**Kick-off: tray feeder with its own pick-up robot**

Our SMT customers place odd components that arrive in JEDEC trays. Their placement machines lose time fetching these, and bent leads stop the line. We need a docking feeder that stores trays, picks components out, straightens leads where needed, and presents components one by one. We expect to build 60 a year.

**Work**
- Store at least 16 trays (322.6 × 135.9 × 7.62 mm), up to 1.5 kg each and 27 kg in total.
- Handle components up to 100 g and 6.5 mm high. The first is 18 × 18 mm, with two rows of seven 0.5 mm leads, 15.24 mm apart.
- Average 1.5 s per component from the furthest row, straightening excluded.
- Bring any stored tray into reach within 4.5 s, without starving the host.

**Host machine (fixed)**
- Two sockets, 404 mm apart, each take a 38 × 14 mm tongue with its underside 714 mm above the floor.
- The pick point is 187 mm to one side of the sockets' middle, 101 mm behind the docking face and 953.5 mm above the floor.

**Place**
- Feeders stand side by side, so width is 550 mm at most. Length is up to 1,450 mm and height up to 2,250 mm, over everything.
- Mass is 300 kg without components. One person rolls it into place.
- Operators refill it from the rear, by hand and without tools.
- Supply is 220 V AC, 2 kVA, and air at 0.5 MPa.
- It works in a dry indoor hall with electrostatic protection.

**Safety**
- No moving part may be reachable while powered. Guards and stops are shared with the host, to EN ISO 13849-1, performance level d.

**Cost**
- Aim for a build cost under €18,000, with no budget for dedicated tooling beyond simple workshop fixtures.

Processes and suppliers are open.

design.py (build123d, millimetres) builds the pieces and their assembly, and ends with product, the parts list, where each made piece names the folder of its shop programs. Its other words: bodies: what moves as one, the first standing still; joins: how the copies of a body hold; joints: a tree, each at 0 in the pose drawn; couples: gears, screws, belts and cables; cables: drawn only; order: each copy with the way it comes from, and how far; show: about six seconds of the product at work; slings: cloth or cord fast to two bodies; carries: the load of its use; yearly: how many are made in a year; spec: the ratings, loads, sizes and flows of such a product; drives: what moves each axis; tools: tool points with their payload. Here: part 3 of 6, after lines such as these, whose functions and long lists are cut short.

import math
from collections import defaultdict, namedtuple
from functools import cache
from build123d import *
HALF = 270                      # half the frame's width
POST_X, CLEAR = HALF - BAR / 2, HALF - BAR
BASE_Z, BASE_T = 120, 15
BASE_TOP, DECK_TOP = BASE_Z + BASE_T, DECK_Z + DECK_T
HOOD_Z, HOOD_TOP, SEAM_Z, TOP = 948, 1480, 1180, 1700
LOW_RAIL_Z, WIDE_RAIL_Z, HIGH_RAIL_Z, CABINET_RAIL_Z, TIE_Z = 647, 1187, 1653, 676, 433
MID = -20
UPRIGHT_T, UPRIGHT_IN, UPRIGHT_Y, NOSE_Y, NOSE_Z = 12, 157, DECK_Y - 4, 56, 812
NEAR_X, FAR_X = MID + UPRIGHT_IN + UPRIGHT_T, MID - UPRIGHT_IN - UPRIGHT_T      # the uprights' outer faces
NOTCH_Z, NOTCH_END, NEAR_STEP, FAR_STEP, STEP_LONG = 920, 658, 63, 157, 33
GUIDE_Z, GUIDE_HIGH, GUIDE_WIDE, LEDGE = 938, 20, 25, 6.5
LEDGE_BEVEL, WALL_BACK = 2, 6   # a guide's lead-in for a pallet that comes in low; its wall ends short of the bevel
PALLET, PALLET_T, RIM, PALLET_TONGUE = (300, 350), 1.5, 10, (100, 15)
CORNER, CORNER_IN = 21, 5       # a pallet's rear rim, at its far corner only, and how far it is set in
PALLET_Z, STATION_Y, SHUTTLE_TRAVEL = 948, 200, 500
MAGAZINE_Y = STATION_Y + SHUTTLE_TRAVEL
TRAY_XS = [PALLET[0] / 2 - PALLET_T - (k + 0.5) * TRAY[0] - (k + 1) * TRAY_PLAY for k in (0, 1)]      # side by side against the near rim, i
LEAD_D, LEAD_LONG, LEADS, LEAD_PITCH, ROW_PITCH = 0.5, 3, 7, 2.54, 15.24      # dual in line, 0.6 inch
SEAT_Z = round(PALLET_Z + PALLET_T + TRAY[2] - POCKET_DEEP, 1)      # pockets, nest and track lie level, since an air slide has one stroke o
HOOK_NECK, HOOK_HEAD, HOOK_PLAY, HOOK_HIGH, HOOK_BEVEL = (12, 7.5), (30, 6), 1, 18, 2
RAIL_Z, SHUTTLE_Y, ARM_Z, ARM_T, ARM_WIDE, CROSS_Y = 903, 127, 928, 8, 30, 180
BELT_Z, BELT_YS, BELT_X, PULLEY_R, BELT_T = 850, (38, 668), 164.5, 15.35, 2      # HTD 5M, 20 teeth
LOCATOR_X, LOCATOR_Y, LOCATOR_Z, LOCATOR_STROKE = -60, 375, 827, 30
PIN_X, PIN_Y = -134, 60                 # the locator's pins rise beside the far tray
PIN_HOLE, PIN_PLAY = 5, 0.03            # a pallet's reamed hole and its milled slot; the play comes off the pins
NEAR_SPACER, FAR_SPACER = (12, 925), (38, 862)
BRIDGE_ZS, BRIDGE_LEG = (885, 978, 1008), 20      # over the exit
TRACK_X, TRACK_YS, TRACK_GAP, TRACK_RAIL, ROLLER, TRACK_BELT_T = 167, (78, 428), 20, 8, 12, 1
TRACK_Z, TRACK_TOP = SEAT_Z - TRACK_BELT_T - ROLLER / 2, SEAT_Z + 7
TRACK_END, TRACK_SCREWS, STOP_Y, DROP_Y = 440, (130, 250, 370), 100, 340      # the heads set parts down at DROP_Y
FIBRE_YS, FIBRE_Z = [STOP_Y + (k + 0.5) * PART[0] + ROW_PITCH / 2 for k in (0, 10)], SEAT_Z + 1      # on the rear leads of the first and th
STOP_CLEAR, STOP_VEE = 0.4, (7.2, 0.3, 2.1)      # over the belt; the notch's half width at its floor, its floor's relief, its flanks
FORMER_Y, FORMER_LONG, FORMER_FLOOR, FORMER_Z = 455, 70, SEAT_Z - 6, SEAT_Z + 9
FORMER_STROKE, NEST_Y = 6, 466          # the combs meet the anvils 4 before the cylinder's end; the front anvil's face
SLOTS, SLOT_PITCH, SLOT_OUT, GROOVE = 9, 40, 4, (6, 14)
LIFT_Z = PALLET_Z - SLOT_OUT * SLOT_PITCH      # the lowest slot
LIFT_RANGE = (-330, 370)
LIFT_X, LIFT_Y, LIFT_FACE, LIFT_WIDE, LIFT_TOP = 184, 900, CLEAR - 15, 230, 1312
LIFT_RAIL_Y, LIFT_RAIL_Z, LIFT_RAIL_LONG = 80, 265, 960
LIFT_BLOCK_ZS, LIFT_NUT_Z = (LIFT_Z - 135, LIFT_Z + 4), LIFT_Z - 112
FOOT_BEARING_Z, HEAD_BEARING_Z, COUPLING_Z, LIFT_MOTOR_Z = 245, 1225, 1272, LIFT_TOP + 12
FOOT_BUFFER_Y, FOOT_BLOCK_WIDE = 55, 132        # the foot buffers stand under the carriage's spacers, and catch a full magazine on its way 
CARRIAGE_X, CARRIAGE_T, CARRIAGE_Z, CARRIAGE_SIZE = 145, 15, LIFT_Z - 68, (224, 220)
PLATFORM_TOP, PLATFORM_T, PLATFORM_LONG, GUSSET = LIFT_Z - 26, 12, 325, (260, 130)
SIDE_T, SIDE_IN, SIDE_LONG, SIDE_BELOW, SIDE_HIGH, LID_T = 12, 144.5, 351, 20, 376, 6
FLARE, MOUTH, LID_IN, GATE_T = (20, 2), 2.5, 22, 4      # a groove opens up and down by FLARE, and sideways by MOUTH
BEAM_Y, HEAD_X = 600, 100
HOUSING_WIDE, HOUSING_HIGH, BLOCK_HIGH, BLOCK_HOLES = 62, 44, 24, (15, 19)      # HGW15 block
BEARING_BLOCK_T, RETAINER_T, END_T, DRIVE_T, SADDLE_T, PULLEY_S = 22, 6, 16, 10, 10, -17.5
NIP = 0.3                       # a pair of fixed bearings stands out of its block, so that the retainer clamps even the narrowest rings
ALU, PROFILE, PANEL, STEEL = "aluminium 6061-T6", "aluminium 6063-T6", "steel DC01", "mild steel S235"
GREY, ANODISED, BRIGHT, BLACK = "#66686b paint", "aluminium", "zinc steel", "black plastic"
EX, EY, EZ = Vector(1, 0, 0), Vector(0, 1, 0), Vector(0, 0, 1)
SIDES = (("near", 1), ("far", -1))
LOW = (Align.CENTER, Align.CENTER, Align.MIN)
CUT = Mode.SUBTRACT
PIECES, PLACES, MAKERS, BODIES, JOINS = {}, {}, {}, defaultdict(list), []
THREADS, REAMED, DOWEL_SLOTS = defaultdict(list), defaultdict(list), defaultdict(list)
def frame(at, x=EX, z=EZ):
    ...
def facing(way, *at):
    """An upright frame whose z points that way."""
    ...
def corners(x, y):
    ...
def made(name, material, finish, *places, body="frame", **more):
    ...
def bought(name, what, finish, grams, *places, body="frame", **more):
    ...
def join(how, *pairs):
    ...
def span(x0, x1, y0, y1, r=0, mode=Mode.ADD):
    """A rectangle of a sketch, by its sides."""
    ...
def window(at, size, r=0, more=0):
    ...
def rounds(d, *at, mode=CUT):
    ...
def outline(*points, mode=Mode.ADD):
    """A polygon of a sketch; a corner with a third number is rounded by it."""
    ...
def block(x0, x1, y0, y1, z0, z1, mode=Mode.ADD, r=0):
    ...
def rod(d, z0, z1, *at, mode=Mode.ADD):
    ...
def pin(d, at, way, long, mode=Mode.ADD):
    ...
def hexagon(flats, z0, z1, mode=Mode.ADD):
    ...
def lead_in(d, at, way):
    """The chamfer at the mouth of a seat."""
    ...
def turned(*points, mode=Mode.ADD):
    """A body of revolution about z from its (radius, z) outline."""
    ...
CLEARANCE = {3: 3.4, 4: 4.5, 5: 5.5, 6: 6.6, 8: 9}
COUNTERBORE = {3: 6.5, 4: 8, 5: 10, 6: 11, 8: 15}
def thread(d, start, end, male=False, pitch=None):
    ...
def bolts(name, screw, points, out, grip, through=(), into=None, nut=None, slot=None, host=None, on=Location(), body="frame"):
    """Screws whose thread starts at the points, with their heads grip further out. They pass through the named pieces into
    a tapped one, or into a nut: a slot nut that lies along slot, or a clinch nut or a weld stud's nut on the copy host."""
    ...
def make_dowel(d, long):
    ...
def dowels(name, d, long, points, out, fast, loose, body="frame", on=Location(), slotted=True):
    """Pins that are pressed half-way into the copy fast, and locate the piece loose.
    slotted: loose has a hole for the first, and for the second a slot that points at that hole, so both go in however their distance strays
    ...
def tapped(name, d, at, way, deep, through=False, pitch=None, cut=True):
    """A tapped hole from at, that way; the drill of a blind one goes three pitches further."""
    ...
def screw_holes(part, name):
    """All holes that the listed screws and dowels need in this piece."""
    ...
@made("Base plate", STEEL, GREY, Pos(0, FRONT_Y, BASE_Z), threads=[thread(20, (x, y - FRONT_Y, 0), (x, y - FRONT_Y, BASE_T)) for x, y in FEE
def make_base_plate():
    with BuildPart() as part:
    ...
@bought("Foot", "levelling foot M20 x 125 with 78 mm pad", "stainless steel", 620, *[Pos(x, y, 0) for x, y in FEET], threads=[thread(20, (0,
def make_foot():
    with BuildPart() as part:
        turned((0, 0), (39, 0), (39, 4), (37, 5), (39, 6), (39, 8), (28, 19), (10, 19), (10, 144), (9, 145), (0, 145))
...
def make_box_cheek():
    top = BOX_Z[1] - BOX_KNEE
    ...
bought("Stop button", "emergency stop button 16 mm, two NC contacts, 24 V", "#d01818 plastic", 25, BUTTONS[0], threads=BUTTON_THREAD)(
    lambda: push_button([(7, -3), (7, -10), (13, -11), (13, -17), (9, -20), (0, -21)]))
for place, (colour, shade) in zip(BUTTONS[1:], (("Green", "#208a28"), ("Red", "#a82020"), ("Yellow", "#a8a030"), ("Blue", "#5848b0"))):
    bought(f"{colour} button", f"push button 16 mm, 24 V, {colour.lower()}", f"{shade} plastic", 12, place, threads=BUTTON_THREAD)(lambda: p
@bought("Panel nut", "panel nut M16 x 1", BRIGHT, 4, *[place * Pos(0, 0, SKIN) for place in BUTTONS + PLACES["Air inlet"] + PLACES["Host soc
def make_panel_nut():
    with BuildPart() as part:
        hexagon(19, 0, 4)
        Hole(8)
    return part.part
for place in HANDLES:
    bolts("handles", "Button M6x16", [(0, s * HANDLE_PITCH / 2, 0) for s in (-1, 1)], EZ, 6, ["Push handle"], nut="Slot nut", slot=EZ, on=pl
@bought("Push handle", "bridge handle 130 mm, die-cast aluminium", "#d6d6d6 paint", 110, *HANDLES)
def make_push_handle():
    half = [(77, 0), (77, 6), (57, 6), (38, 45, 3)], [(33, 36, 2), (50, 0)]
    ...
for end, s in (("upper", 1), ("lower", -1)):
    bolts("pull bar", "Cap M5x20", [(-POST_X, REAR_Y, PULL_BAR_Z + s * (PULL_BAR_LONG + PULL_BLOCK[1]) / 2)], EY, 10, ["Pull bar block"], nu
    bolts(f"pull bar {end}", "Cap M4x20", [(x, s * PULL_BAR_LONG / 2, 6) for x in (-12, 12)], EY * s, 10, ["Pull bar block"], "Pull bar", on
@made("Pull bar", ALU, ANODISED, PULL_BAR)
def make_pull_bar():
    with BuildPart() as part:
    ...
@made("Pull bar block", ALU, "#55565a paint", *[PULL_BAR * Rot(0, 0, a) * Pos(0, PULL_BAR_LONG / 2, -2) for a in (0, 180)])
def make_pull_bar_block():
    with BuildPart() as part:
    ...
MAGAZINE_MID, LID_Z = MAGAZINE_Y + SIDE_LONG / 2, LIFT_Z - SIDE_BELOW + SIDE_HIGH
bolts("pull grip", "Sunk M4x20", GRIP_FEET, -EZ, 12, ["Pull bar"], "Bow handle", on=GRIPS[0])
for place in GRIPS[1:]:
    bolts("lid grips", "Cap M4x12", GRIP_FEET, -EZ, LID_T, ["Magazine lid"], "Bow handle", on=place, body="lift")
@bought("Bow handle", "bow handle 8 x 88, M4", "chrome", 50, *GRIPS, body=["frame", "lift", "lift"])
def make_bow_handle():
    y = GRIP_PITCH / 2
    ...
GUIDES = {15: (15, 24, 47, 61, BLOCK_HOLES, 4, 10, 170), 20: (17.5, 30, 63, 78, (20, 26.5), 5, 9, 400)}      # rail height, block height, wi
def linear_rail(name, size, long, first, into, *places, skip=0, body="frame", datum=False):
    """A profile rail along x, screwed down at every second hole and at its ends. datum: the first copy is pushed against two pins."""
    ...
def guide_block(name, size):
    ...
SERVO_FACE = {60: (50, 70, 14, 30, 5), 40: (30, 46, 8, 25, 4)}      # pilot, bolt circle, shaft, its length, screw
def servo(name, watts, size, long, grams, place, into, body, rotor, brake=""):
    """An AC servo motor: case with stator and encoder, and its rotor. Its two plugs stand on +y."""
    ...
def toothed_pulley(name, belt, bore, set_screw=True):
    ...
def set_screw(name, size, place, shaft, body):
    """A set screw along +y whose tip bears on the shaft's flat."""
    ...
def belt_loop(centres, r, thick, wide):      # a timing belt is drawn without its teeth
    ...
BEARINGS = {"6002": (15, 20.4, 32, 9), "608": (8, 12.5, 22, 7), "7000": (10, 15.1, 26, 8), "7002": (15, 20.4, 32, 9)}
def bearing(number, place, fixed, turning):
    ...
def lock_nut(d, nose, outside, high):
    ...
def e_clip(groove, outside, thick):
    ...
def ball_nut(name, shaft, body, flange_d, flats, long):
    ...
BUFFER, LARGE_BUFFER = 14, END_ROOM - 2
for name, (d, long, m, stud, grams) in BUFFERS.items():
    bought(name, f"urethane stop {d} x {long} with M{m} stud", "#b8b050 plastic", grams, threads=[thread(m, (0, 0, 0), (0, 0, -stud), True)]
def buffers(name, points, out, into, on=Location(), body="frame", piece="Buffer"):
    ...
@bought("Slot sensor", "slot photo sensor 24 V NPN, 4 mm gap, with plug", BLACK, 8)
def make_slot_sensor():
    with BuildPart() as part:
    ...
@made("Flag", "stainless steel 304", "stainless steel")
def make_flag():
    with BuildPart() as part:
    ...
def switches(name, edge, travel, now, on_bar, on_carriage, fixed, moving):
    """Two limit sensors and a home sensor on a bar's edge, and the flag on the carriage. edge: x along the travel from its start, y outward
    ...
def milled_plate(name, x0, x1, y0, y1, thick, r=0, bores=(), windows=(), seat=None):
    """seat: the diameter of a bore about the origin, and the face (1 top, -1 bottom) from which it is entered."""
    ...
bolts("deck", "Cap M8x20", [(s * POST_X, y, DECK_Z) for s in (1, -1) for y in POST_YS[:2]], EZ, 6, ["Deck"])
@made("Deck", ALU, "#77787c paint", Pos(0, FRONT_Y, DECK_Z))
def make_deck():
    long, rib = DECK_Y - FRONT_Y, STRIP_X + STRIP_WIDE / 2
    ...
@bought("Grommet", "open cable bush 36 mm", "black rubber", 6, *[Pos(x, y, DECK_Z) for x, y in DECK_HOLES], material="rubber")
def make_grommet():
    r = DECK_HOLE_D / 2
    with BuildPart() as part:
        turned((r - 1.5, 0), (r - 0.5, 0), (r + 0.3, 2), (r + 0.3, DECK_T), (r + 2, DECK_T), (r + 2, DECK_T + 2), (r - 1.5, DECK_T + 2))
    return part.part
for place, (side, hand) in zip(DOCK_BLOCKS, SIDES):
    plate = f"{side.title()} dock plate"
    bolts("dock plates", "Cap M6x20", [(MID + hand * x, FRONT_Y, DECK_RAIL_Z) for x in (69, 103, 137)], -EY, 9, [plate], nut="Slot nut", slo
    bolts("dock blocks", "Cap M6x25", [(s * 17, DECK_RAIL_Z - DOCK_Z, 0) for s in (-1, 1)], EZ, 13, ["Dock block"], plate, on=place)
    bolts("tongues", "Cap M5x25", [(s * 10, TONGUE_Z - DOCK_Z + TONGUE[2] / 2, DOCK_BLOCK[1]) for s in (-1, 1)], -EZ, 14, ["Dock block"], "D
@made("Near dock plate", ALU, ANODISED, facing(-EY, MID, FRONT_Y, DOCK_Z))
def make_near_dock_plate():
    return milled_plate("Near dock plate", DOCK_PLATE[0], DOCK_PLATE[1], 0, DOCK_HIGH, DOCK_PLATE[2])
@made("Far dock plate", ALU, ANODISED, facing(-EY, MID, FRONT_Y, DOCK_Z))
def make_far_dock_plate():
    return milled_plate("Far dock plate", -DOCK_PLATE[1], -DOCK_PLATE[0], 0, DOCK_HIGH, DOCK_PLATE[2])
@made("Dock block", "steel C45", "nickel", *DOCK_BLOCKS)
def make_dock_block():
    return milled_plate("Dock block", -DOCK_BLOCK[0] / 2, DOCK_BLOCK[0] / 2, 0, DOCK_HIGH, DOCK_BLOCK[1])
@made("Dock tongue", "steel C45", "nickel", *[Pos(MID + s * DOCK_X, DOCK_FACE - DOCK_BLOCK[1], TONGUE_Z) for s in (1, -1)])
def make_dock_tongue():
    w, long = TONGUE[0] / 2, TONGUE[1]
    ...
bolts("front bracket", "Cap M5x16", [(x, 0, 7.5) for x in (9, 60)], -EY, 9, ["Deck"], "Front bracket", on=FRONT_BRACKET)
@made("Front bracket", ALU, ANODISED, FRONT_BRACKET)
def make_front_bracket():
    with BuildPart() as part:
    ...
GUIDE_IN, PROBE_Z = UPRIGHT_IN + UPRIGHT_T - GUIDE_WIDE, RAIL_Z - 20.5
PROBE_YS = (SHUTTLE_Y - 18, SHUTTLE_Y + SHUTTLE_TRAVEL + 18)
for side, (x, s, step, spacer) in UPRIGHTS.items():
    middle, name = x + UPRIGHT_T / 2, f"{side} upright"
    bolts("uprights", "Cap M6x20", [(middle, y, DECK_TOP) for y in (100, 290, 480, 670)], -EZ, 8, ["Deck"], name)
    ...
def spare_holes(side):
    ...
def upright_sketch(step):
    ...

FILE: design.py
@made("Near upright", ALU, "#9a96b0 paint", facing(EX, NEAR_X - UPRIGHT_T, 0, DECK_TOP))
def make_near_upright():
    with BuildPart() as part:
        with BuildSketch():
            upright_sketch(NEAR_STEP)
            rounds(26, (BELT_YS[1], BELT_Z - DECK_TOP))         # the gearbox's pilot
            window((560, 50), (70, 40), 12)                     # cable way
        extrude(amount=UPRIGHT_T)
        lead_in(26, (BELT_YS[1], BELT_Z - DECK_TOP, 0), EZ)
        screw_holes(part, "Near upright")
        spare_holes("Near")
        for y in PROBE_YS:
            tapped("Near upright", 5, (y, PROBE_Z - DECK_TOP, UPRIGHT_T), -EZ, UPRIGHT_T, True, 0.5)
    return part.part


@made("Far upright", ALU, "#9a96b0 paint", facing(EX, FAR_X, 0, DECK_TOP))
def make_far_upright():
    with BuildPart() as part:
        with BuildSketch():
            upright_sketch(FAR_STEP)
            with Locations((369, 46)):
                SlotCenterToCenter(30, 12, rotation=-60, mode=CUT)
            with Locations((282, RAIL_Z - 2 - DECK_TOP)):
                SlotOverall(30, 10, rotation=90, mode=CUT)
            window((480, 50), (70, 40), 12)                     # cable way
        extrude(amount=UPRIGHT_T)
        screw_holes(part, "Far upright")
        spare_holes("Far")
    return part.part


def spacer(name, long):
    with BuildPart() as part:
        Cylinder(5, long, align=LOW)
        chamfer(part.edges().filter_by(GeomType.CIRCLE), 0.5)
        for z, way in ((0, EZ), (long, -EZ)):
            tapped(name, 4, (0, 0, z), way, 12)
    return part.part


@made("Near spacer", ALU, ANODISED, facing(EX, NEAR_X, *NEAR_SPACER))
def make_near_spacer():
    return spacer("Near spacer", HALF - NEAR_X)


@made("Far spacer", ALU, ANODISED, facing(-EX, FAR_X, *FAR_SPACER))
def make_far_spacer():
    return spacer("Far spacer", HALF + FAR_X)


def pallet_guide(name, hand, step):
    long = UPRIGHT_Y - step - 6
    with BuildPart() as part:
        with BuildSketch():
            span(0, hand * GUIDE_WIDE, -long, 0)
        extrude(amount=PALLET_Z - GUIDE_Z)
        chamfer(part.edges().filter_by(Axis.X).group_by(Axis.Z)[-1].sort_by(Axis.Y)[-1], LEDGE_BEVEL)
        with BuildSketch(Plane.XY.offset(PALLET_Z - GUIDE_Z)):      # the wall flares where the pallet comes in
            outline(*[(hand * x, y) for x, y in ((LEDGE, -long), (GUIDE_WIDE, -long), (GUIDE_WIDE, -WALL_BACK), (LEDGE + 3, -WALL_BACK), (LEDGE, -20))])
        extrude(amount=GUIDE_Z + GUIDE_HIGH - PALLET_Z)
        screw_holes(part, name)
    return part.part


@made("Near guide", ALU, ANODISED, Pos(MID + GUIDE_IN, UPRIGHT_Y, GUIDE_Z))
def make_near_guide():
    return pallet_guide("Near guide", 1, NEAR_STEP)


@made("Far guide", ALU, ANODISED, Pos(MID - GUIDE_IN, UPRIGHT_Y, GUIDE_Z))
def make_far_guide():
    return pallet_guide("Far guide", -1, FAR_STEP)


BUFFER_Z, BUFFER_Y, INNER_FAR = ARM_Z + ARM_T / 2, CROSS_Y - ARM_WIDE / 2 - BUFFER - 2, FAR_X + UPRIGHT_T
bolts("buffer bracket", "Cap M4x16", [(INNER_FAR, BUFFER_Y - 17, z) for z in (920, 940)], EX, 7, ["Buffer bracket"], "Far upright")
buffers("front buffer", [(INNER_FAR + 6, BUFFER_Y, BUFFER_Z)], EY, "Buffer bracket")
# The arm meets the near upright's buffers at its root, 2 past each end of its range. Its tip is cut back, and meets the far one 3 later still
buffers("root buffers", [(NEAR_X - UPRIGHT_T / 2, NOTCH_END, BUFFER_Z)], -EY, "Near upright")
buffers("root buffers", [(NEAR_X - UPRIGHT_T / 2, NEAR_STEP + STEP_LONG, BUFFER_Z)], EY, "Near upright")


@made("Buffer bracket", ALU, "#7d8072 paint", facing(EX, INNER_FAR, BUFFER_Y, HOOD_Z))
def make_buffer_bracket():
    with BuildPart() as part:
        with BuildSketch():
            outline((0, 0), (-26, 0), (-26, -46, 4), (-52, -46), (-52, -77), (0, -77))
        extrude(amount=12)
        screw_holes(part, "Buffer bracket")
        for z in (893, 877):    # spare
            tapped("Buffer bracket", 4, (-6, z - HOOD_Z, 12), -EZ, 12, True)
    return part.part


linear_rail("Shuttle rail", 15, 610, 15, "Near upright", facing(EX, NEAR_X, 65, RAIL_Z))
linear_rail("Support rail", 15, 670, 15, "Far upright", facing(-EX, FAR_X, 675, RAIL_Z))


@bought("Block", "profile rail guide HGW15", "steel", GUIDES[15][-1], facing(EX, NEAR_X, SHUTTLE_Y, RAIL_Z), facing(-EX, FAR_X, BEAM_Y, RAIL_Z), body=["shuttle", "beam"])
def make_block():
    return guide_block("Block", 15)


@bought("Shuttle sensor", "inductive sensor M5 x 0.5 with its lock nut, 24 V NPN, 1.5 mm range", "nickel", 4, *[facing(EX, NEAR_X, y, PROBE_Z) for y in PROBE_YS], threads=[thread(5, (0, 0, -UPRIGHT_T), (0, 0, 15), True, 0.5)])
def make_shuttle_sensor():      # set 1 off the block's flange
    with BuildPart() as part:
        rod(5, -20, 15)
        hexagon(8, -UPRIGHT_T - 2.5, -UPRIGHT_T)
    return part.part


BLOCK_SCREWS = [(x, y, BLOCK_HIGH) for x, y in corners(*BLOCK_HOLES)]
CARRIER_X, BELT_TOP, JAW_T, ARM_HEEL = NEAR_X + BLOCK_HIGH, BELT_Z + PULLEY_R + BELT_T, 8, 28
PLATE_TOE = 21                  # the shuttle plate's front edge stays clear of the track's motor flange while the buffer gives 5

bolts("shuttle plate", "Cap M5x16", BLOCK_SCREWS, EZ, ARM_T, ["Shuttle plate"], "Block", on=PLACES["Block"][0], body="shuttle")
bolts("shuttle arm", "Sunk M4x16", [(CARRIER_X + 4, SHUTTLE_Y + off, ARM_Z) for off in (-7, 7, ARM_HEEL - 6)], EZ, ARM_T, ["Shuttle arm"], "Shuttle plate", body="shuttle")
bolts("belt clamp", "Cap M4x25", [(CARRIER_X + 4, SHUTTLE_Y + s * 7, BELT_TOP + JAW_T) for s in (-1, 1)], -EZ, JAW_T + 7, ["Belt jaw", "Belt clamp"], "Shuttle plate", body="shuttle")
bolts("hook", "Cap M4x16", [(MID + s * 12, CROSS_Y, ARM_Z + ARM_T) for s in (-1, 1)], EZ, 10, ["Hook"], "Shuttle arm", body="shuttle")


@made("Shuttle plate", ALU, ANODISED, facing(EX, CARRIER_X, SHUTTLE_Y, RAIL_Z), body="shuttle")
def make_shuttle_plate():
    return milled_plate("Shuttle plate", -PLATE_TOE, ARM_HEEL, BELT_TOP + JAW_T - RAIL_Z, ARM_Z - RAIL_Z, ARM_T)


@made("Shuttle arm", ALU, ANODISED, Pos(MID, CROSS_Y, ARM_Z), body="shuttle")
def make_shuttle_arm():
    w, root, crank = ARM_WIDE / 2, CARRIER_X + 11 - MID, SHUTTLE_Y - CROSS_Y
    with BuildPart() as part:
        with BuildSketch():
            outline((2 - UPRIGHT_IN, 3 - w), (-120, 3 - w, 10), (-40, -w), (80, -w, 10), (120, crank - w, 10), (root, crank - w), (root, crank + ARM_HEEL), (root - 16, crank + ARM_HEEL), (root - 16, crank + w, 10),
                    (135, crank + w, 10), (95, w, 10), (2 - UPRIGHT_IN, w))
        extrude(amount=ARM_T)
        screw_holes(part, "Shuttle arm")
    return part.part


@made("Hook", "steel C45", "nickel", Pos(MID, STATION_Y, ARM_Z + ARM_T), body="shuttle")
def make_hook():
    (neck, reach), (head, thick), y = HOOK_NECK, HOOK_HEAD, CROSS_Y - STATION_Y
    half = [(20, y - 13, 2), (20, y + 13, 2), (neck / 2, y + 13, 3.5), (neck / 2, reach, 3.5), (head / 2, reach, 1), (head / 2, reach + thick, 1)]
    with BuildPart() as part:
        with BuildSketch():
            outline(*half, *[(-x, *rest) for x, *rest in half[::-1]])
        extrude(amount=HOOK_HIGH)
        with BuildSketch(Plane.YZ):     # the bevels push home a pallet that stands forward, as the elevator leads it over the head
            back = reach + thick
            for z, up in ((0, 1), (HOOK_HIGH, -1)):
                outline((back - HOOK_BEVEL, z), (back, z), (back, z + up * HOOK_BEVEL))
        extrude(amount=head, both=True, mode=CUT)
        screw_holes(part, "Hook")
    return part.part


@made("Belt jaw", ALU, ANODISED, Pos(BELT_X, SHUTTLE_Y, BELT_TOP), body="shuttle")
def make_belt_jaw():
    return milled_plate("Belt jaw", -8.5, 17.5, -18, 18, JAW_T)


@bought("Belt clamp", "toothed clamp plate for HTD 5M-15", ANODISED, 14, Pos(BELT_X, SHUTTLE_Y, BELT_TOP), body="shuttle")
def make_belt_clamp():
    with BuildPart() as part:
        block(-8.5, 17.5, -18, 18, -7, -BELT_T)
        block(8, 17.5, -18, 18, -BELT_T, 0)
        screw_holes(part, "Belt clamp")
    return part.part


IDLER, SHUTTLE_PULLEY, SUN_SCREW = *(facing(EX, BELT_X, y, BELT_Z) for y in BELT_YS), 12
GEARBOX, GEARBOX_LONG, REDUCER, IDLER_UNIT = facing(EX, NEAR_X - UPRIGHT_T, BELT_YS[1], BELT_Z), 55, "planetary gearbox 42 mm, 5:1", "idler HTD 5M, 20 teeth, on sealed ball bearings with M6 stud"
bolts("tensioner", "Cap M5x16", [(NEAR_X, BELT_YS[0] + off, BELT_Z) for off in (27, 41)], EX, 6, into="Near upright")
bolts("gearbox", "Cap M4x20", corners(12, 12), EZ, UPRIGHT_T, ["Near upright"], "Gearbox", on=GEARBOX)
servo("Shuttle motor", 100, 40, 80, 500, GEARBOX * Pos(0, 0, -GEARBOX_LONG) * Rot(0, 0, 180), "Gearbox", "frame", "shuttle rotor")
set_screw("shuttle pulley", "M4x8", SHUTTLE_PULLEY, 10, "shuttle pulley")
set_screw("gearbox sun", "M3x4", PLACES["Shuttle motor"][0] * Pos(0, 0, SUN_SCREW), 8, "shuttle rotor")


@made("Tensioner", STEEL, "blackened steel", facing(EX, NEAR_X, BELT_YS[0], BELT_Z))
def make_tensioner():
    with BuildPart() as part:
        with BuildSketch():
            span(-12, 52, -11, 11, 4)
            with Locations((34, 0)):
                SlotCenterToCenter(22, CLEARANCE[5], mode=CUT)
        extrude(amount=6)
        tapped("Tensioner", 6, (0, 0, 6), -EZ, 6, True)
    return part.part


@bought("Idler stud", IDLER_UNIT, BRIGHT, 14, IDLER, threads=[thread(6, (0, 0, -9.5), (0, 0, -15.5), True)])
def make_idler_stud():
    with BuildPart() as part:
        turned((0, -15.5), (3, -15.5), (3, -9.5), (6, -9.5), (6, -9.05), (4, -9.05), (4, 9.05), (6, 9.05), (6, 13), (0, 13))
        hexagon(5, 10, 13, CUT)
    return part.part


bought("Idler", IDLER_UNIT, "blackened steel", 40, IDLER, body="idler")(lambda: toothed_pulley("Idler", 15, 8.05, False))
bought("Shuttle pulley", "timing pulley HTD 5M-15, 20 teeth, bore 10", "blackened steel", 35, SHUTTLE_PULLEY, body="shuttle pulley")(lambda: toothed_pulley("Shuttle pulley", 15, 10))
bought("Shuttle belt", "timing belt HTD 1360-5M-15", "#8a7a78 plastic", 80, IDLER, material="TPU")(lambda: belt_loop(BELT_YS[1] - BELT_YS[0], PULLEY_R, BELT_T, 15))


@bought("Gearbox", REDUCER, ANODISED, 280, GEARBOX)
def make_gearbox():
    with BuildPart() as part:
        rod(42, 15 - GEARBOX_LONG, 0)
        block(-21, 21, -21, 21, -GEARBOX_LONG, 15 - GEARBOX_LONG, r=3)
        rod(26, 0, 3)
        turned((0, -GEARBOX_LONG), (15, -GEARBOX_LONG), (15, -52), (6, -52), (6, -51.05), (8.03, -51.05), (8.03, -20.55), (10.03, -20.55), (10.03, -7.95), (5.03, -7.95), (5.03, 3), (0, 3), mode=CUT)
        pin(5, (0, 0, SUN_SCREW - GEARBOX_LONG), -EY, 21, CUT)
        screw_holes(part, "Gearbox")
    return part.part


@bought("Gearbox sun", REDUCER, "steel", 30, GEARBOX, body="shuttle rotor")
def make_gearbox_sun():
    with BuildPart() as part:
        turned((4, -51), (8, -51), (8, -20.6), (0, -20.6), (0, -29), (4, -29))
        tapped("Gearbox sun", 3, (0, -8, SUN_SCREW - GEARBOX_LONG), EY, 5, True)
    return part.part


@bought("Gearbox output", REDUCER, "steel", 70, GEARBOX, body="shuttle pulley")
def make_gearbox_output():
    with BuildPart() as part:
        turned((0, -20.5), (10, -20.5), (10, -8), (5, -8), (5, 36.5), (4.5, 37), (0, 37))
        block(-5, 5, 4.5, 5, 18, 37, CUT)
    return part.part


# ---- The locator raises two pins into the pallet, and its pad under the pallet's middle

LOCATOR, LOCATOR_UNIT, PAD_Z, PAD_T = Pos(MID + LOCATOR_X, LOCATOR_Y, LOCATOR_Z), f"guided air cylinder 16 x {LOCATOR_STROKE} on precision ball bushes, 0.01 degrees, 0.5 MPa, with reed switches", 46 + LOCATOR_STROKE, 15
bolts("locator", "Cap M5x20", corners(11, 10), -EZ, 12, ["Spreader"], "Locator cylinder", on=LOCATOR)
bolts("pad", "Cap M4x16", [(0, s * 12, PAD_Z) for s in (-1, 1)], EZ, 9, ["Locator pad"], "Locator table", on=LOCATOR, body="locator")
EYES = [facing(-EY, MID + 35, UPRIGHT_Y, BRIDGE_ZS[2] - 4) * Rot(0, 0, 180), facing(EY, MID + 70, LOCATOR_Y + 30, LOCATOR_Z - 6)]
for k, (place, into) in enumerate(zip(EYES, ("Bridge", "Spreader"))):
    bolts(f"eye {k}", "Cap M3x16", [(s * 9, 0, 0) for s in (-1, 1)], EZ, 12, ["Pallet sensor"], into, on=place)


@made("Spreader", ALU, ANODISED, Pos(MID, LOCATOR_Y, LOCATOR_Z - 12))
def make_spreader():
    return milled_plate("Spreader", -UPRIGHT_IN, UPRIGHT_IN, -30, 30, 12)


@bought("Locator cylinder", LOCATOR_UNIT, ANODISED, 280, LOCATOR)
def make_locator_cylinder():
    with BuildPart() as part:
        block(-16.5, 16.5, -32, 32, 0, PAD_Z - 13, r=2)
        rod(10.05, 2, PAD_Z, (0, -23), (0, 23), mode=CUT)
        rod(8.05, 12, PAD_Z, mode=CUT)
        for z in (14, 46):
            pin(8, (-16.5, 0, z), -EX, 12)
        screw_holes(part, "Locator cylinder")
    return part.part


@bought("Locator table", LOCATOR_UNIT, "steel", 150, LOCATOR, body="locator")
def make_locator_table():
    with BuildPart() as part:
        block(-12.5, 12.5, -31, 31, PAD_Z - 8, PAD_Z, r=2)
        rod(10, 2, PAD_Z - 8, (0, -23), (0, 23))
        rod(8, 12, PAD_Z - 8)
        screw_holes(part, "Locator table")
    return part.part


@made("Locator pad", ALU, ANODISED, LOCATOR * Pos(0, 0, PAD_Z), body="locator")
def make_locator_pad():
    x = PIN_X - LOCATOR_X
    half = [(x - 8, PIN_Y + 12, 4), (x + 8, PIN_Y + 12, 4), (x + 8, 20, 12), (15 - LOCATOR_X, 20, 5)]
    with BuildPart() as part:
        with BuildSketch():
            outline(*half, *[(x, -y, r) for x, y, r in half[::-1]])
        extrude(amount=PAD_T)
        screw_holes(part, "Locator pad")
        for s in (-1, 1):
            tapped("Locator pad", 4, (x, s * PIN_Y, PAD_T), -EZ, PAD_T, True)
    return part.part


@bought("Locating pin", f"bullet-nose locating pin {PIN_HOLE - PIN_PLAY:g} mm with M4 stud", "steel", 2, *[LOCATOR * Pos(PIN_X - LOCATOR_X, s * PIN_Y, PAD_Z + PAD_T) for s in (-1, 1)], body="locator", threads=[thread(4, (0, 0, 0), (0, 0, -10), True)])
def make_locating_pin():
    r = (PIN_HOLE - PIN_PLAY) / 2
    with BuildPart() as part:
        turned((0, -10), (2, -10), (2, 0), (r, 0), (r, 2), (0.8, 5), (0, 5))
    return part.part


@bought("Pallet sensor", "photo sensor with background suppression, 24 V NPN", "#8a2a8a plastic", 15, *EYES)
def make_pallet_sensor():       # one looks down on a pallet that stands out of the magazine, one up at the pallet in the station
    with BuildPart() as part:
        block(-14, 14, -5, 26, 0, 12, r=2)
        screw_holes(part, "Pallet sensor")
    return part.part


# ======================================================================== Output track and lead former

TRACK_IN, TRACK_OUT, STEPPER_UNIT = TRACK_X - TRACK_GAP / 2, TRACK_X + TRACK_GAP / 2, "stepper motor NEMA 17, 24 V 2 A, 0.5 N m"
STEPPER, TRACK_WIDE = facing(-EX, TRACK_OUT + TRACK_RAIL, TRACK_YS[0], TRACK_Z), TRACK_GAP + 2 * TRACK_RAIL
DRIVE_ROLLER, TAIL_ROLLER = (facing(EX, TRACK_X, y, TRACK_Z) for y in TRACK_YS)
TRACK_LOW, TRACK_HIGH, TRACK_LONG = GUIDE_Z - TRACK_Z, TRACK_TOP - TRACK_Z, TRACK_YS[1] - TRACK_YS[0]
bolts("track", "Cap M4x45", [(NEAR_X, y, TRACK_Z) for y in TRACK_SCREWS], EX, TRACK_WIDE, ["Inner track rail", "Track bed", "Outer track rail"], "Near guide")
bolts("stepper", "Sunk M3x12", corners(15.5, 15.5), EZ, TRACK_RAIL, ["Outer track rail"], "Stepper", on=STEPPER)
bolts("end stop", "Cap M3x12", [(NEAR_X + 4, STOP_Y - off, TRACK_TOP) for off in (4, 12)], EZ, 5, ["End stop"], "Inner track rail")
set_screw("roller", "M3x3", DRIVE_ROLLER, 5, "track")
join("press", ("Roller pin-1", "Outer track rail-1"))

def track_rail(name, *nose, outer=False):
    with BuildPart() as part:
        with BuildSketch():
            outline((TRACK_END - TRACK_YS[0], TRACK_LOW), (TRACK_END - TRACK_YS[0], TRACK_HIGH), *nose)
            window((DROP_Y - TRACK_YS[0], SEAT_Z + 6 - TRACK_Z), (20, 12), 3.5)       # for the gripper's fingers
            if outer:
                rounds(22, (0, 0))      # NEMA 17 pilot
        extrude(amount=TRACK_RAIL)
        if outer:
            lead_in(22, (0, 0, TRACK_RAIL), -EZ)
        rod(5, 0, deep := 6 if outer else TRACK_RAIL, (TRACK_LONG, 0), mode=CUT)      # the roller's pin is shut in between the guide and this floor
        REAMED[name].append((5, Vector(TRACK_LONG, 0, 0), EZ, deep))
        screw_holes(part, name)
        for y in FIBRE_YS * outer:
            tapped(name, 3, (y - TRACK_YS[0], FIBRE_Z - TRACK_Z, TRACK_RAIL), -EZ, TRACK_RAIL, True)
    return part.part


@made("Inner track rail", ALU, ANODISED, facing(EX, NEAR_X, TRACK_YS[0], TRACK_Z))
def make_inner_track_rail():
    return track_rail("Inner track rail", (-12, TRACK_HIGH), (-12, TRACK_LOW))


@made("Outer track rail", ALU, ANODISED, facing(EX, TRACK_OUT, TRACK_YS[0], TRACK_Z))
def make_outer_track_rail():
    return track_rail("Outer track rail", (21, TRACK_HIGH, 4.5), (21, 21), (-21, 21), (-21, -21), (21, -21), (21, TRACK_LOW, 4.5), outer=True)


@made("Track bed", ALU, ANODISED, facing(EX, TRACK_IN, TRACK_YS[0], TRACK_Z))
def make_track_bed():
    return milled_plate("Track bed", 9, TRACK_LONG - 9, 1 - ROLLER / 2, ROLLER / 2, TRACK_GAP, 2)


@made("Drive roller", ALU, ANODISED, DRIVE_ROLLER, body="track")
def make_drive_roller():
    with BuildPart() as part:
        Cylinder(ROLLER / 2, TRACK_GAP - 0.4)
        chamfer(part.edges().filter_by(GeomType.CIRCLE), 0.5)
        Hole(2.5)
        tapped("Drive roller", 3, (0, ROLLER / 2, 0), -EY, ROLLER / 2 - 1.5, True)
    return part.part


@made("Tail roller", "acetal (POM)", "white plastic", TAIL_ROLLER, body="tail roller")
def make_tail_roller():
    with BuildPart() as part:
        Cylinder(ROLLER / 2, TRACK_GAP - 0.4)
        chamfer(part.edges().filter_by(GeomType.CIRCLE), 0.5)
        Hole(2.55)
    return part.part


bought("Roller pin", "ISO2338 5x32", "steel", 0, facing(EX, NEAR_X + 1, TRACK_YS[1], TRACK_Z))(lambda: make_dowel(5, 32))
bought("Track belt", "endless elastic antistatic flat belt 725 x 18 x 1", "#1c3a22 rubber", 16, DRIVE_ROLLER, material="TPU")(      # it drives by its stretch of 2%
    lambda: belt_loop(TRACK_LONG, ROLLER / 2, TRACK_BELT_T, TRACK_GAP - 2))


@bought("Stepper", STEPPER_UNIT, "black paint", 270, STEPPER)
def make_stepper():
    with BuildPart() as part:
        block(-21, 21, -21, 21, -48, 0, r=4)
        rod(22, 0, 2)
        block(-8, 8, -27, -21, -46, -36)
        turned((0, -44), (2.53, -44), (2.53, -38.05), (11.2, -38.05), (11.2, -9.95), (2.53, -9.95), (2.53, 2), (0, 2), mode=CUT)
        screw_holes(part, "Stepper")
    return part.part


@bought("Stepper rotor", STEPPER_UNIT, "steel", 90, STEPPER, body="track")
def make_stepper_rotor():
    with BuildPart() as part:
        rod(5, -43, 24)
        rod(22, -38, -10)
        block(-3, 3, 2, 3, 9, 24, CUT)
    return part.part


@made("End stop", ALU, ANODISED, frame((NEAR_X, STOP_Y, TRACK_TOP + 5), EX, -EZ))
def make_end_stop():            # the belt draws the part into a vee, which centres it for the host
    middle, w, (floor, relief, flank) = TRACK_X - NEAR_X, TRACK_GAP / 2 - 0.3, STOP_VEE
    vee = [(middle - floor - flank, relief - flank), (middle - floor, relief, 2.2), (middle + floor, relief, 2.2), (middle + floor + flank, relief - flank)]
    with BuildPart() as part:
        with BuildSketch():
            outline((0, relief - flank), *vee, (middle + w, relief - flank), (middle + w, 16), (0, 16))
        extrude(amount=TRACK_TOP + 5 - SEAT_Z - STOP_CLEAR)
        block(0, middle - w, -5, 16, 5, 15, CUT)
        screw_holes(part, "End stop")
    return part.part


@bought("Fibre sensor", "diffuse fibre-optic sensor head M3 with its lock nut", "nickel", 1, *[facing(EX, TRACK_OUT, y, FIBRE_Z) for y in FIBRE_YS], threads=[thread(3, (0, 0, 0.5), (0, 0, TRACK_RAIL), True)])
def make_fibre_sensor():        # part ready, and track full
    with BuildPart() as part:
        rod(3, 0.5, 15)
        hexagon(5.5, TRACK_RAIL, TRACK_RAIL + 2)
    return part.part


# ---- The former straightens both rows of leads at once, each between a fixed anvil and a grooved comb of the jaw. The part is set down
# on the rear anvil and the front comb, its leads hanging in the open gaps. Nest, jaw, fingers and track bed are made to suit the part.

FORMER_END, FORMER_UNIT = FORMER_Y + FORMER_LONG, "compact air cylinder 20 x 10, 0.5 MPa, with reed switches"
NEST, ANVIL, COMB_T = (31, 46, 3), (17.6, 4), 4.5      # the base; an anvil's width and thickness
ANVIL_HIGH, GROOVE_R, GROOVE_DEEP = SEAT_Z + LEAD_LONG - FORMER_FLOOR, 1.1, LEAD_D - 0.05      # the combs bear on the leads before they meet the anvils
JAW_LONG, JAW_FRAME, JAW_BOSS, JAW_FLOAT = 32, 2.5, 12, 0.2
FORMER_CYLINDER, JAW_BACK, JAW_LOW = facing(-EY, TRACK_X, FORMER_END, FORMER_Z), NEST_Y + FORMER_STROKE + JAW_LONG, FORMER_FLOOR + NEST[2] + JAW_FLOAT
bolts("former", "Cap M4x45", [(NEAR_X, FORMER_Y + off, GUIDE_Z + 4.5) for off in (33, 62)], EX, TRACK_WIDE, ["Former body"], "Near guide")
bolts("nest", "Sunk M3x12", [(TRACK_X, NEST_Y + off, FORMER_FLOOR) for off in (5.5, 32)], EZ, NEST[2], ["Nest"], "Former body")
bolts("former cylinder", "Cap M4x50", corners(12, 12)[1:3], -EZ, 41, ["Former cylinder"], "Former body", on=FORMER_CYLINDER)
bolts("jaw", "Sunk M4x20", [(TRACK_X, JAW_BACK, FORMER_Z)], -EY, JAW_BOSS, ["Forming jaw"], "Former rod", body="former")


@made("Former body", ALU, ANODISED, facing(EX, NEAR_X, FORMER_Y, GUIDE_Z))
def make_former_body():
    floor, wall, top = FORMER_FLOOR - GUIDE_Z, FORMER_LONG - 10, FORMER_Z + 17.5 - GUIDE_Z
    with BuildPart() as part:
        with BuildSketch():
            outline((0, 0), (FORMER_LONG, 0), (FORMER_LONG, top), (wall, top), (wall, floor, 6.5), (0, floor))
        extrude(amount=TRACK_WIDE)
        screw_holes(part, "Former body")
        pin(9, (FORMER_LONG, FORMER_Z - GUIDE_Z, TRACK_WIDE / 2), -EX, 17, CUT)
    return part.part


@made("Nest", "tool steel O1", "steel", Pos(TRACK_X, NEST_Y, FORMER_FLOOR))
def make_nest():
    w, front = ANVIL[0] / 2, 2 * ANVIL[1]
    with BuildPart() as part:
        block(-NEST[0] / 2, NEST[0] / 2, -front, NEST[1] - front, 0, NEST[2], r=1)
        block(-w, w, -front, 0, NEST[2], ANVIL_HIGH - 0.5)      # lower, so that the part's body slides over it
        block(-w, w, ROW_PITCH - ANVIL[1], ROW_PITCH, NEST[2], ANVIL_HIGH)
        screw_holes(part, "Nest")
    return part.part


@made("Forming jaw", "tool steel O1", "steel", Pos(TRACK_X, NEST_Y + FORMER_STROKE, JAW_LOW), body="former")
def make_forming_jaw():         # a frame round the rear anvil
    w, comb, boss = NEST[0] / 2, ANVIL[0] / 2 + 1, JAW_LONG - JAW_BOSS
    with BuildPart() as part:
        with BuildSketch():
            span(-w, w, 0, JAW_LONG, 1)
            span(-ANVIL[0] / 2 - 3.2, ANVIL[0] / 2 + 3.2, COMB_T, ROW_PITCH, 3.2, CUT)
        extrude(amount=JAW_FRAME)
        with BuildSketch(Plane.XY.offset(JAW_FRAME)) as combs:
            span(-comb, comb, 0, COMB_T)
            span(-comb, comb, ROW_PITCH, boss)
            with Locations(*[(0, y + GROOVE_DEEP - GROOVE_R) for y in (0, ROW_PITCH)]):
                with GridLocations(LEAD_PITCH, 0, LEADS, 1):
                    Circle(GROOVE_R, mode=CUT)
        extrude(combs.sketch, ANVIL_HIGH - NEST[2] - 2 * JAW_FLOAT - JAW_FRAME)
        block(-comb, comb, boss, JAW_LONG, JAW_FRAME, FORMER_Z + 7 - JAW_LOW)
        screw_holes(part, "Forming jaw")
    return part.part


@bought("Former cylinder", FORMER_UNIT, ANODISED, 80, FORMER_CYLINDER)
def make_former_cylinder():
    with BuildPart() as part:
        block(-17, 17, -17, 17, -41, 0, r=3)
        rod(8.05, -6, 0, mode=CUT)
        rod(20.05, -34, -6, mode=CUT)
        for z in (-8, -28):
            pin(8, (17, 0, z), EX, 12)
        screw_holes(part, "Former cylinder")
    return part.part


@bought("Former rod", FORMER_UNIT, "steel", 25, FORMER_CYLINDER, body="former")
def make_former_rod():
    with BuildPart() as part:
        rod(20, -34, -16)
        rod(8, -16, FORMER_END - JAW_BACK)
        screw_holes(part, "Former rod")
    return part.part


# ======================================================================== Elevator

def on_lift(z):
    return Pos(LIFT_X, LIFT_Y, z)


LIFT_BACK, LIFT_SCREW, BLOCK_TOP = LIFT_FACE - LIFT_X, "ball screw 20 x 10 with flanged nut", LIFT_FACE - GUIDES[20][1]
CARRIAGE_BACK, SPACER_Z, PLATFORM_Z = CARRIAGE_X + CARRIAGE_T, sum(LIFT_BLOCK_ZS) / 2, PLATFORM_TOP - PLATFORM_T
LIFT_YS, HEAD_TOP_Z, NUT_LONG = [LIFT_Y + s * LIFT_RAIL_Y for s in (-1, 1)], HEAD_BEARING_Z + 26, 44
linear_rail("Lift rail", 20, LIFT_RAIL_LONG, 35, "Lift plate", *[frame((LIFT_FACE, y, LIFT_RAIL_Z), EZ, -EX) for y in LIFT_YS], skip=1, datum=True)
bolts("lift plate", "Cap M6x20", [(CLEAR, LIFT_Y + s * 42, z) for s in (-1, 1) for z in (LOW_RAIL_Z, *[WIDE_RAIL_Z + c for c in cells(2)])], -EX, 9, ["Lift plate"], nut="Slot nut", slot=EY)
bolts("lift foot", "Sunk M6x30", [(LIFT_FACE + 7.5, LIFT_Y + s * 60, BASE_TOP) for s in (-1, 1)], -EZ, BASE_T, ["Base plate"], "Lift plate")
bolts("foot block", "Cap M6x65", [(LIFT_BACK, s * 27, 10) for s in (-1, 1)], -EX, LIFT_BACK + 22, ["Foot bearing block"], "Lift plate", on=on_lift(FOOT_BEARING_Z))
bolts("head block", "Cap M6x65", [(LIFT_BACK, y, 13 + z) for y, z in corners(27, 7)], -EX, LIFT_BACK + 22, ["Head bearing block"], "Lift plate", on=on_lift(HEAD_BEARING_Z))
bolts("lift retainer", "Cap M4x16", corners(16, 16), EZ, RETAINER_T + NIP, ["Lift retainer"], "Head bearing block", on=on_lift(HEAD_TOP_Z - NIP))
bolts("motor mount", "Cap M6x25", [(LIFT_BACK + 7.5, y, 0) for y in (-38, 0, 38)], EZ, 12, ["Motor mount"], "Lift plate", on=on_lift(LIFT_TOP))
for name, z in (("Foot bearing block", FOOT_BEARING_Z + 10), ("Head bearing block", HEAD_BEARING_Z + 13)):      # driven in through the plate, from its back
    dowels(name, 6, 24, [(LIFT_BACK, s * 42, 0) for s in (-1, 1)], EX, f"{name}-1", "Lift plate", on=on_lift(z))
dowels("motor mount", 6, 12, [(LIFT_BACK + 7.5, s * 19, 0) for s in (-1, 1)], EZ, "Lift plate-1", "Motor mount", on=on_lift(LIFT_TOP))
bolts("lift nut", "Cap M6x20", corners(9, 21.7), -EZ, 10, ["Lift nut"], "Lift nut housing", on=on_lift(LIFT_NUT_Z), body="lift")
bolts("lift housing", "Cap M6x20", [(CARRIAGE_BACK, LIFT_Y + y, LIFT_NUT_Z + NUT_LONG / 2 + z) for y, z in corners(32, 14)], -EX, 9, ["Carriage"], "Lift nut housing", body="lift")
bolts("carriage", "Cap M6x45", [(BLOCK_TOP, y + dy, z + dz) for y in LIFT_YS for z in LIFT_BLOCK_ZS for dz, dy in corners(*GUIDES[20][4])], -EX, 35, ["Carriage", "Lift spacer"], "Lift block", body="lift")
bolts("gussets", "Cap M6x20", [(CARRIAGE_X, y, PLATFORM_Z - drop) for y in LIFT_YS for drop in (20, 70, 115)], EX, 8, ["Carriage"], "Gusset", body="lift")
bolts("platform edge", "Cap M6x20", [(CARRIAGE_X, LIFT_Y + s * 25, PLATFORM_Z + PLATFORM_T / 2) for s in (-1, 1)], EX, 8, ["Carriage"], "Platform", body="lift")
bolts("platform", "Cap M6x16", [(x, y, PLATFORM_Z) for y in LIFT_YS for x in (-80, 60)], EZ, 5, ["Platform"], "Gusset", body="lift")
buffers("foot buffers", [((CARRIAGE_BACK + BLOCK_TOP) / 2 - LIFT_X, s * FOOT_BUFFER_Y, 20) for s in (-1, 1)], EZ, "Foot bearing block", on_lift(FOOT_BEARING_Z), piece="Foot buffer")
buffers("head buffers", [(-12, s * 50, 0) for s in (-1, 1)], -EZ, "Head bearing block", on_lift(HEAD_BEARING_Z))
servo("Lift motor", 400, 60, 150, 1900, frame((LIFT_X, LIFT_Y, LIFT_MOTOR_Z), -EX, -EZ), "Motor mount", "frame", "lift screw", ", 24 V spring-applied brake")
LIFT_BEARINGS = [bearing("7002", on_lift(HEAD_TOP_Z - 9 * k), "frame", "lift screw") for k in (2, 1)] + [bearing("6002", on_lift(FOOT_BEARING_Z + 6), "frame", "lift screw")]
LIFT_SENSORS, LIFT_FLAG = switches("lift", frame((LIFT_FACE, LIFT_Y + LIFT_WIDE / 2, SPACER_Z + LIFT_RANGE[0]), EZ, -EX), LIFT_RANGE[1] - LIFT_RANGE[0], -LIFT_RANGE[0], "Lift plate", "Lift spacer", "frame", "lift")
bolts("coupling", "Cap M4x12", [(11.5, -0.75, z) for z in (7, 31)], EY, 5.25, ["Coupling"], "Coupling", on=on_lift(COUPLING_Z), body="lift screw")
join("clamp", ("Coupling-1", "Lift screw-1"), ("Coupling-1", "Lift motor rotor-1"))


@made("Lift plate", ALU, ANODISED, facing(-EX, CLEAR, LIFT_Y, BASE_TOP))
def make_lift_plate():
    return milled_plate("Lift plate", -LIFT_WIDE / 2, LIFT_WIDE / 2, 0, LIFT_TOP - BASE_TOP, CLEAR - LIFT_FACE)


@bought("Lift block", "profile rail guide HGW20", "steel", GUIDES[20][-1], *[frame((LIFT_FACE, y, z), EZ, -EX) for y in LIFT_YS for z in LIFT_BLOCK_ZS], body="lift")
def make_lift_block():
    return guide_block("Lift block", 20)


@made("Foot bearing block", ALU, ANODISED, on_lift(FOOT_BEARING_Z))
def make_foot_bearing_block():
    return milled_plate("Foot bearing block", -22, LIFT_BACK, -FOOT_BLOCK_WIDE / 2, FOOT_BLOCK_WIDE / 2, 20, seat=(BEARINGS["6002"][2], 1))


def bearing_block(name, x0, x1, y0, y1, thick, number):
    """Holds a pair of bearings against a shoulder that touches the outer ring only. thick: up to the retainer, which bears on that ring."""
    _, _, outside, wide = BEARINGS[number]
    with BuildPart() as part:
        block(x0, x1, y0, y1, 0, thick - NIP)
        with Locations((0, 0, thick - NIP)):
            CounterBoreHole(outside / 2 - 2.5, outside / 2, 2 * wide - NIP)
        lead_in(outside, (0, 0, thick - NIP), -EZ)
        screw_holes(part, name)
    return part.part


@made("Head bearing block", ALU, ANODISED, on_lift(HEAD_BEARING_Z))
def make_head_bearing_block():
    return bearing_block("Head bearing block", -22, LIFT_BACK, -56, 56, HEAD_TOP_Z - HEAD_BEARING_Z, "7002")


@made("Lift retainer", ALU, ANODISED, on_lift(HEAD_TOP_Z))
def make_lift_retainer():
    return milled_plate("Lift retainer", -22, 22, -22, 22, RETAINER_T, 3, [(27, (0, 0))])


@bought("Lift screw", LIFT_SCREW, "steel", 2400, on_lift(0), body="lift screw", threads=[thread(15, (0, 0, HEAD_TOP_Z), (0, 0, HEAD_TOP_Z + 16), True, 1)])
def make_lift_screw():
    foot, top = FOOT_BEARING_Z + 6, COUPLING_Z + 18
    with BuildPart() as part:
        turned((0, foot - 5), (7, foot - 5), (7.5, foot - 4.5), (7.5, foot - 1.35), (6, foot - 1.35), (6, foot), (7.5, foot), (7.5, foot + 9), (10, foot + 9), (10, HEAD_TOP_Z - 18),
               (7.5, HEAD_TOP_Z - 18), (7.5, HEAD_TOP_Z + 16), (6, HEAD_TOP_Z + 17), (6, top - 0.5), (5.5, top), (0, top))
    return part.part


bought("Lift nut", LIFT_SCREW, "steel", 320, on_lift(LIFT_NUT_Z) * Rot(0, 180, 0), body="lift")(lambda: ball_nut("Lift nut", 20, 36, 58, 44, 37))
bought("Lift lock nut", "bearing lock nut M15 x 1", "blackened steel", 25, on_lift(HEAD_TOP_Z), body="lift screw", threads=[thread(15, (0, 0, 0), (0, 0, 14), pitch=1)])(lambda: lock_nut(15, 20, 22, 14))
bought("Lift clip", "DIN6799 12", "blackened steel", 0, on_lift(FOOT_BEARING_Z + 6 - 1.3), body="lift screw")(lambda: e_clip(12, 23, 1.3))


@bought("Coupling", "clamping jaw coupling 32 x 38, bores 12 and 14", ANODISED, 70, on_lift(COUPLING_Z), body="lift screw")
def make_coupling():            # both hubs and the spider as one piece
    with BuildPart() as part:
        turned((6, 0), (15.5, 0), (16, 0.5), (16, 14), (14, 14), (14, 24), (16, 24), (16, 37.5), (15.5, 38), (7, 38), (7, 20), (6, 20))
        for z in (7, 31):
            block(0, 16, -0.75, 0.75, z - 7, z + 7, CUT)
        screw_holes(part, "Coupling")
        for z in (7, 31):
            pin(COUNTERBORE[4], (11.5, 4.5, z), EY, 12, CUT)
    return part.part


@made("Motor mount", ALU, ANODISED, on_lift(LIFT_TOP))
def make_motor_mount():
    return milled_plate("Motor mount", -34, CLEAR - LIFT_X, -48, 48, LIFT_MOTOR_Z - LIFT_TOP, 4, seat=(SERVO_FACE[60][0], 1))


@made("Lift nut housing", ALU, ANODISED, on_lift(LIFT_NUT_Z), body="lift")
def make_lift_nut_housing():
    return milled_plate("Lift nut housing", CARRIAGE_BACK - LIFT_X, 24, -40, 40, NUT_LONG, seat=(36, -1))


@made("Lift spacer", ALU, ANODISED, *[facing(-EX, BLOCK_TOP, y, SPACER_Z) for y in LIFT_YS], body="lift")
def make_lift_spacer():
    return milled_plate("Lift spacer", -36, 36, -100, 100, BLOCK_TOP - CARRIAGE_BACK)


@made("Carriage", ALU, ANODISED, facing(-EX, CARRIAGE_BACK, LIFT_Y, CARRIAGE_Z), body="lift")
def make_carriage():
    w, h = CARRIAGE_SIZE[0] / 2 + 4, CARRIAGE_SIZE[1] / 2
    return milled_plate("Carriage", -w, w, -h, h, CARRIAGE_T, 4)


@made("Platform", ALU, ANODISED, Pos(CARRIAGE_X, LIFT_Y, PLATFORM_Z), body="lift")
def make_platform():
    w = CARRIAGE_SIZE[0] / 2
    return milled_plate("Platform", -PLATFORM_LONG, 0, -w, w, PLATFORM_T, windows=[((-170, 0), (230, 110))])


@made("Gusset", ALU, ANODISED, *[facing(EY, CARRIAGE_X, y - PLATFORM_T / 2, PLATFORM_Z) for y in LIFT_YS], body="lift")
def make_gusset():
    with BuildPart() as part:
        with BuildSketch():
            outline((0, 0), (0, -GUSSET[1]), (25, -GUSSET[1]), (GUSSET[0], -16), (GUSSET[0], 0))
        extrude(amount=PLATFORM_T)
        screw_holes(part, "Gusset")
    return part.part


# ======================================================================== Magazine, pallets, trays

SIDE_MID, SIDE_Z, MAGAZINE_END, LID_Y = SIDE_IN + SIDE_T / 2, LIFT_Z - SIDE_BELOW, MAGAZINE_Y + SIDE_LONG, MAGAZINE_Y + LID_IN
GATE_NOSE_Y, MAGNET_X, MAGNET = MAGAZINE_Y + PALLET[1] - CORNER_IN, -135, (8, 4.5)
for side, s in SIDES:
    wall, edge = f"{side.title()} magazine side", [(MID + s * SIDE_MID, MAGAZINE_MID + off) for off in (-125, 0, 105)]
    bolts("magazine floor", "Sunk M5x16", [(x, y, SIDE_Z) for x, y in edge], -EZ, LID_T, ["Magazine floor"], wall, body="lift")
    bolts("magazine lid", "Cap M5x16", [(x, y, LID_Z) for x, y in edge], EZ, LID_T, ["Magazine lid"], wall, body="lift")
    # The magazine stands on two dowels, the near one in a hole and the far one in a slot; two thumb screws under the platform's rear edge free it
    bolts("magazine", "Thumb M5x30", [(MID + s * SIDE_MID, LIFT_Y + 100, SIDE_Z)], -EZ, LID_T + PLATFORM_T, ["Platform", "Magazine floor"], wall, body="lift")
dowels("magazine", 6, 12, [(MID + s * 135, LIFT_Y, PLATFORM_TOP) for s in (1, -1)], EZ, "Platform-1", "Magazine floor", "lift")
bolts("gate", "Thumb M4x12", [(MID - SIDE_MID, MAGAZINE_END, LIFT_Z + k * SLOT_PITCH + 27) for k in (1, 6)], EY, GATE_T, ["Gate"], "Far magazine side", body="lift")


def magazine_side(name, hand):
    """hand is the sign of x that points to the exit."""
    w, h, (flare, opens), bevel = SIDE_LONG / 2, GROOVE[1], FLARE, GROOVE[0] + MOUTH
    with BuildPart() as part:
        block(-w, w, 0, SIDE_HIGH, 0, SIDE_T)
        with BuildSketch(Plane.XY.offset(SIDE_T)):      # the grooves flare at both ends
            with Locations(*[(0, SIDE_BELOW + k * SLOT_PITCH) for k in range(SLOTS)]):
                outline((-w, -opens), (flare - w, 0), (w - flare, 0), (w, -opens), (w, h + opens), (w - flare, h), (flare - w, h), (-w, h + opens))
        extrude(amount=-GROOVE[0], mode=CUT)
        with BuildSketch(Plane.XZ):     # the bevel leads a returning pallet in sideways
            outline((hand * (w - bevel), SIDE_T), (hand * w, SIDE_T), (hand * w, SIDE_T - bevel))
        extrude(amount=SIDE_HIGH, both=True, mode=CUT)
        screw_holes(part, name)
    return part.part


@made("Near magazine side", ALU, ANODISED, facing(-EX, MID + SIDE_IN + SIDE_T, MAGAZINE_MID, SIDE_Z), body="lift")
def make_near_magazine_side():
    return magazine_side("Near magazine side", 1)


@made("Far magazine side", ALU, ANODISED, facing(EX, MID - SIDE_IN - SIDE_T, MAGAZINE_MID, SIDE_Z), body="lift")
def make_far_magazine_side():
    return magazine_side("Far magazine side", -1)


def magazine_plate(name):
    long = MAGAZINE_END - LID_Y
    return milled_plate(name, -160, 160, 0, long, LID_T, 4, windows=[((0, long / 2 + 8), (190, 150))])


@made("Magazine floor", ALU, ANODISED, Pos(MID, LID_Y, PLATFORM_TOP), body="lift")
def make_magazine_floor():
    return magazine_plate("Magazine floor")


@made("Magazine lid", ALU, ANODISED, Pos(MID, LID_Y, LID_Z), body="lift")
def make_magazine_lid():
    return magazine_plate("Magazine lid")


@made("Gate", ALU, ANODISED, facing(-EY, MID - SIDE_MID, MAGAZINE_END + GATE_T, SIDE_Z), body="lift")
def make_gate():                # its nose is the pallets' rear stop, and meets the tab of one that lies the wrong way round
    x, top, ends = SIDE_MID + MAGNET_X, MAGAZINE_END + GATE_T - GATE_NOSE_Y, (8, SIDE_HIGH - 12)
    with BuildPart() as part:
        block(-8, x + 8.5, *ends, 0, GATE_T)
        block(x - 8.5, x + 8.5, *ends, GATE_T, top)
        rod(MAGNET[0] + 0.1, top - MAGNET[1], top, *[(x, z - SIDE_Z) for z in MAGNET_ZS], mode=CUT)
        screw_holes(part, "Gate")
    return part.part


PALLETS = [Pos(MID, STATION_Y if k == SLOT_OUT else MAGAZINE_Y, LIFT_Z + k * SLOT_PITCH) for k in range(SLOTS)]
PALLET_BODIES, OUT = ["pallet" if k == SLOT_OUT else "lift" for k in range(SLOTS)], f"Pallet-{SLOT_OUT + 1}"
MAGNET_ZS, NOTCH_OFF, NOTCH_DEEP = [place.position.Z + 6.5 for place in PALLETS], 25, 30
TRAY_BODIES = [body for body in PALLET_BODIES for _ in TRAY_XS]
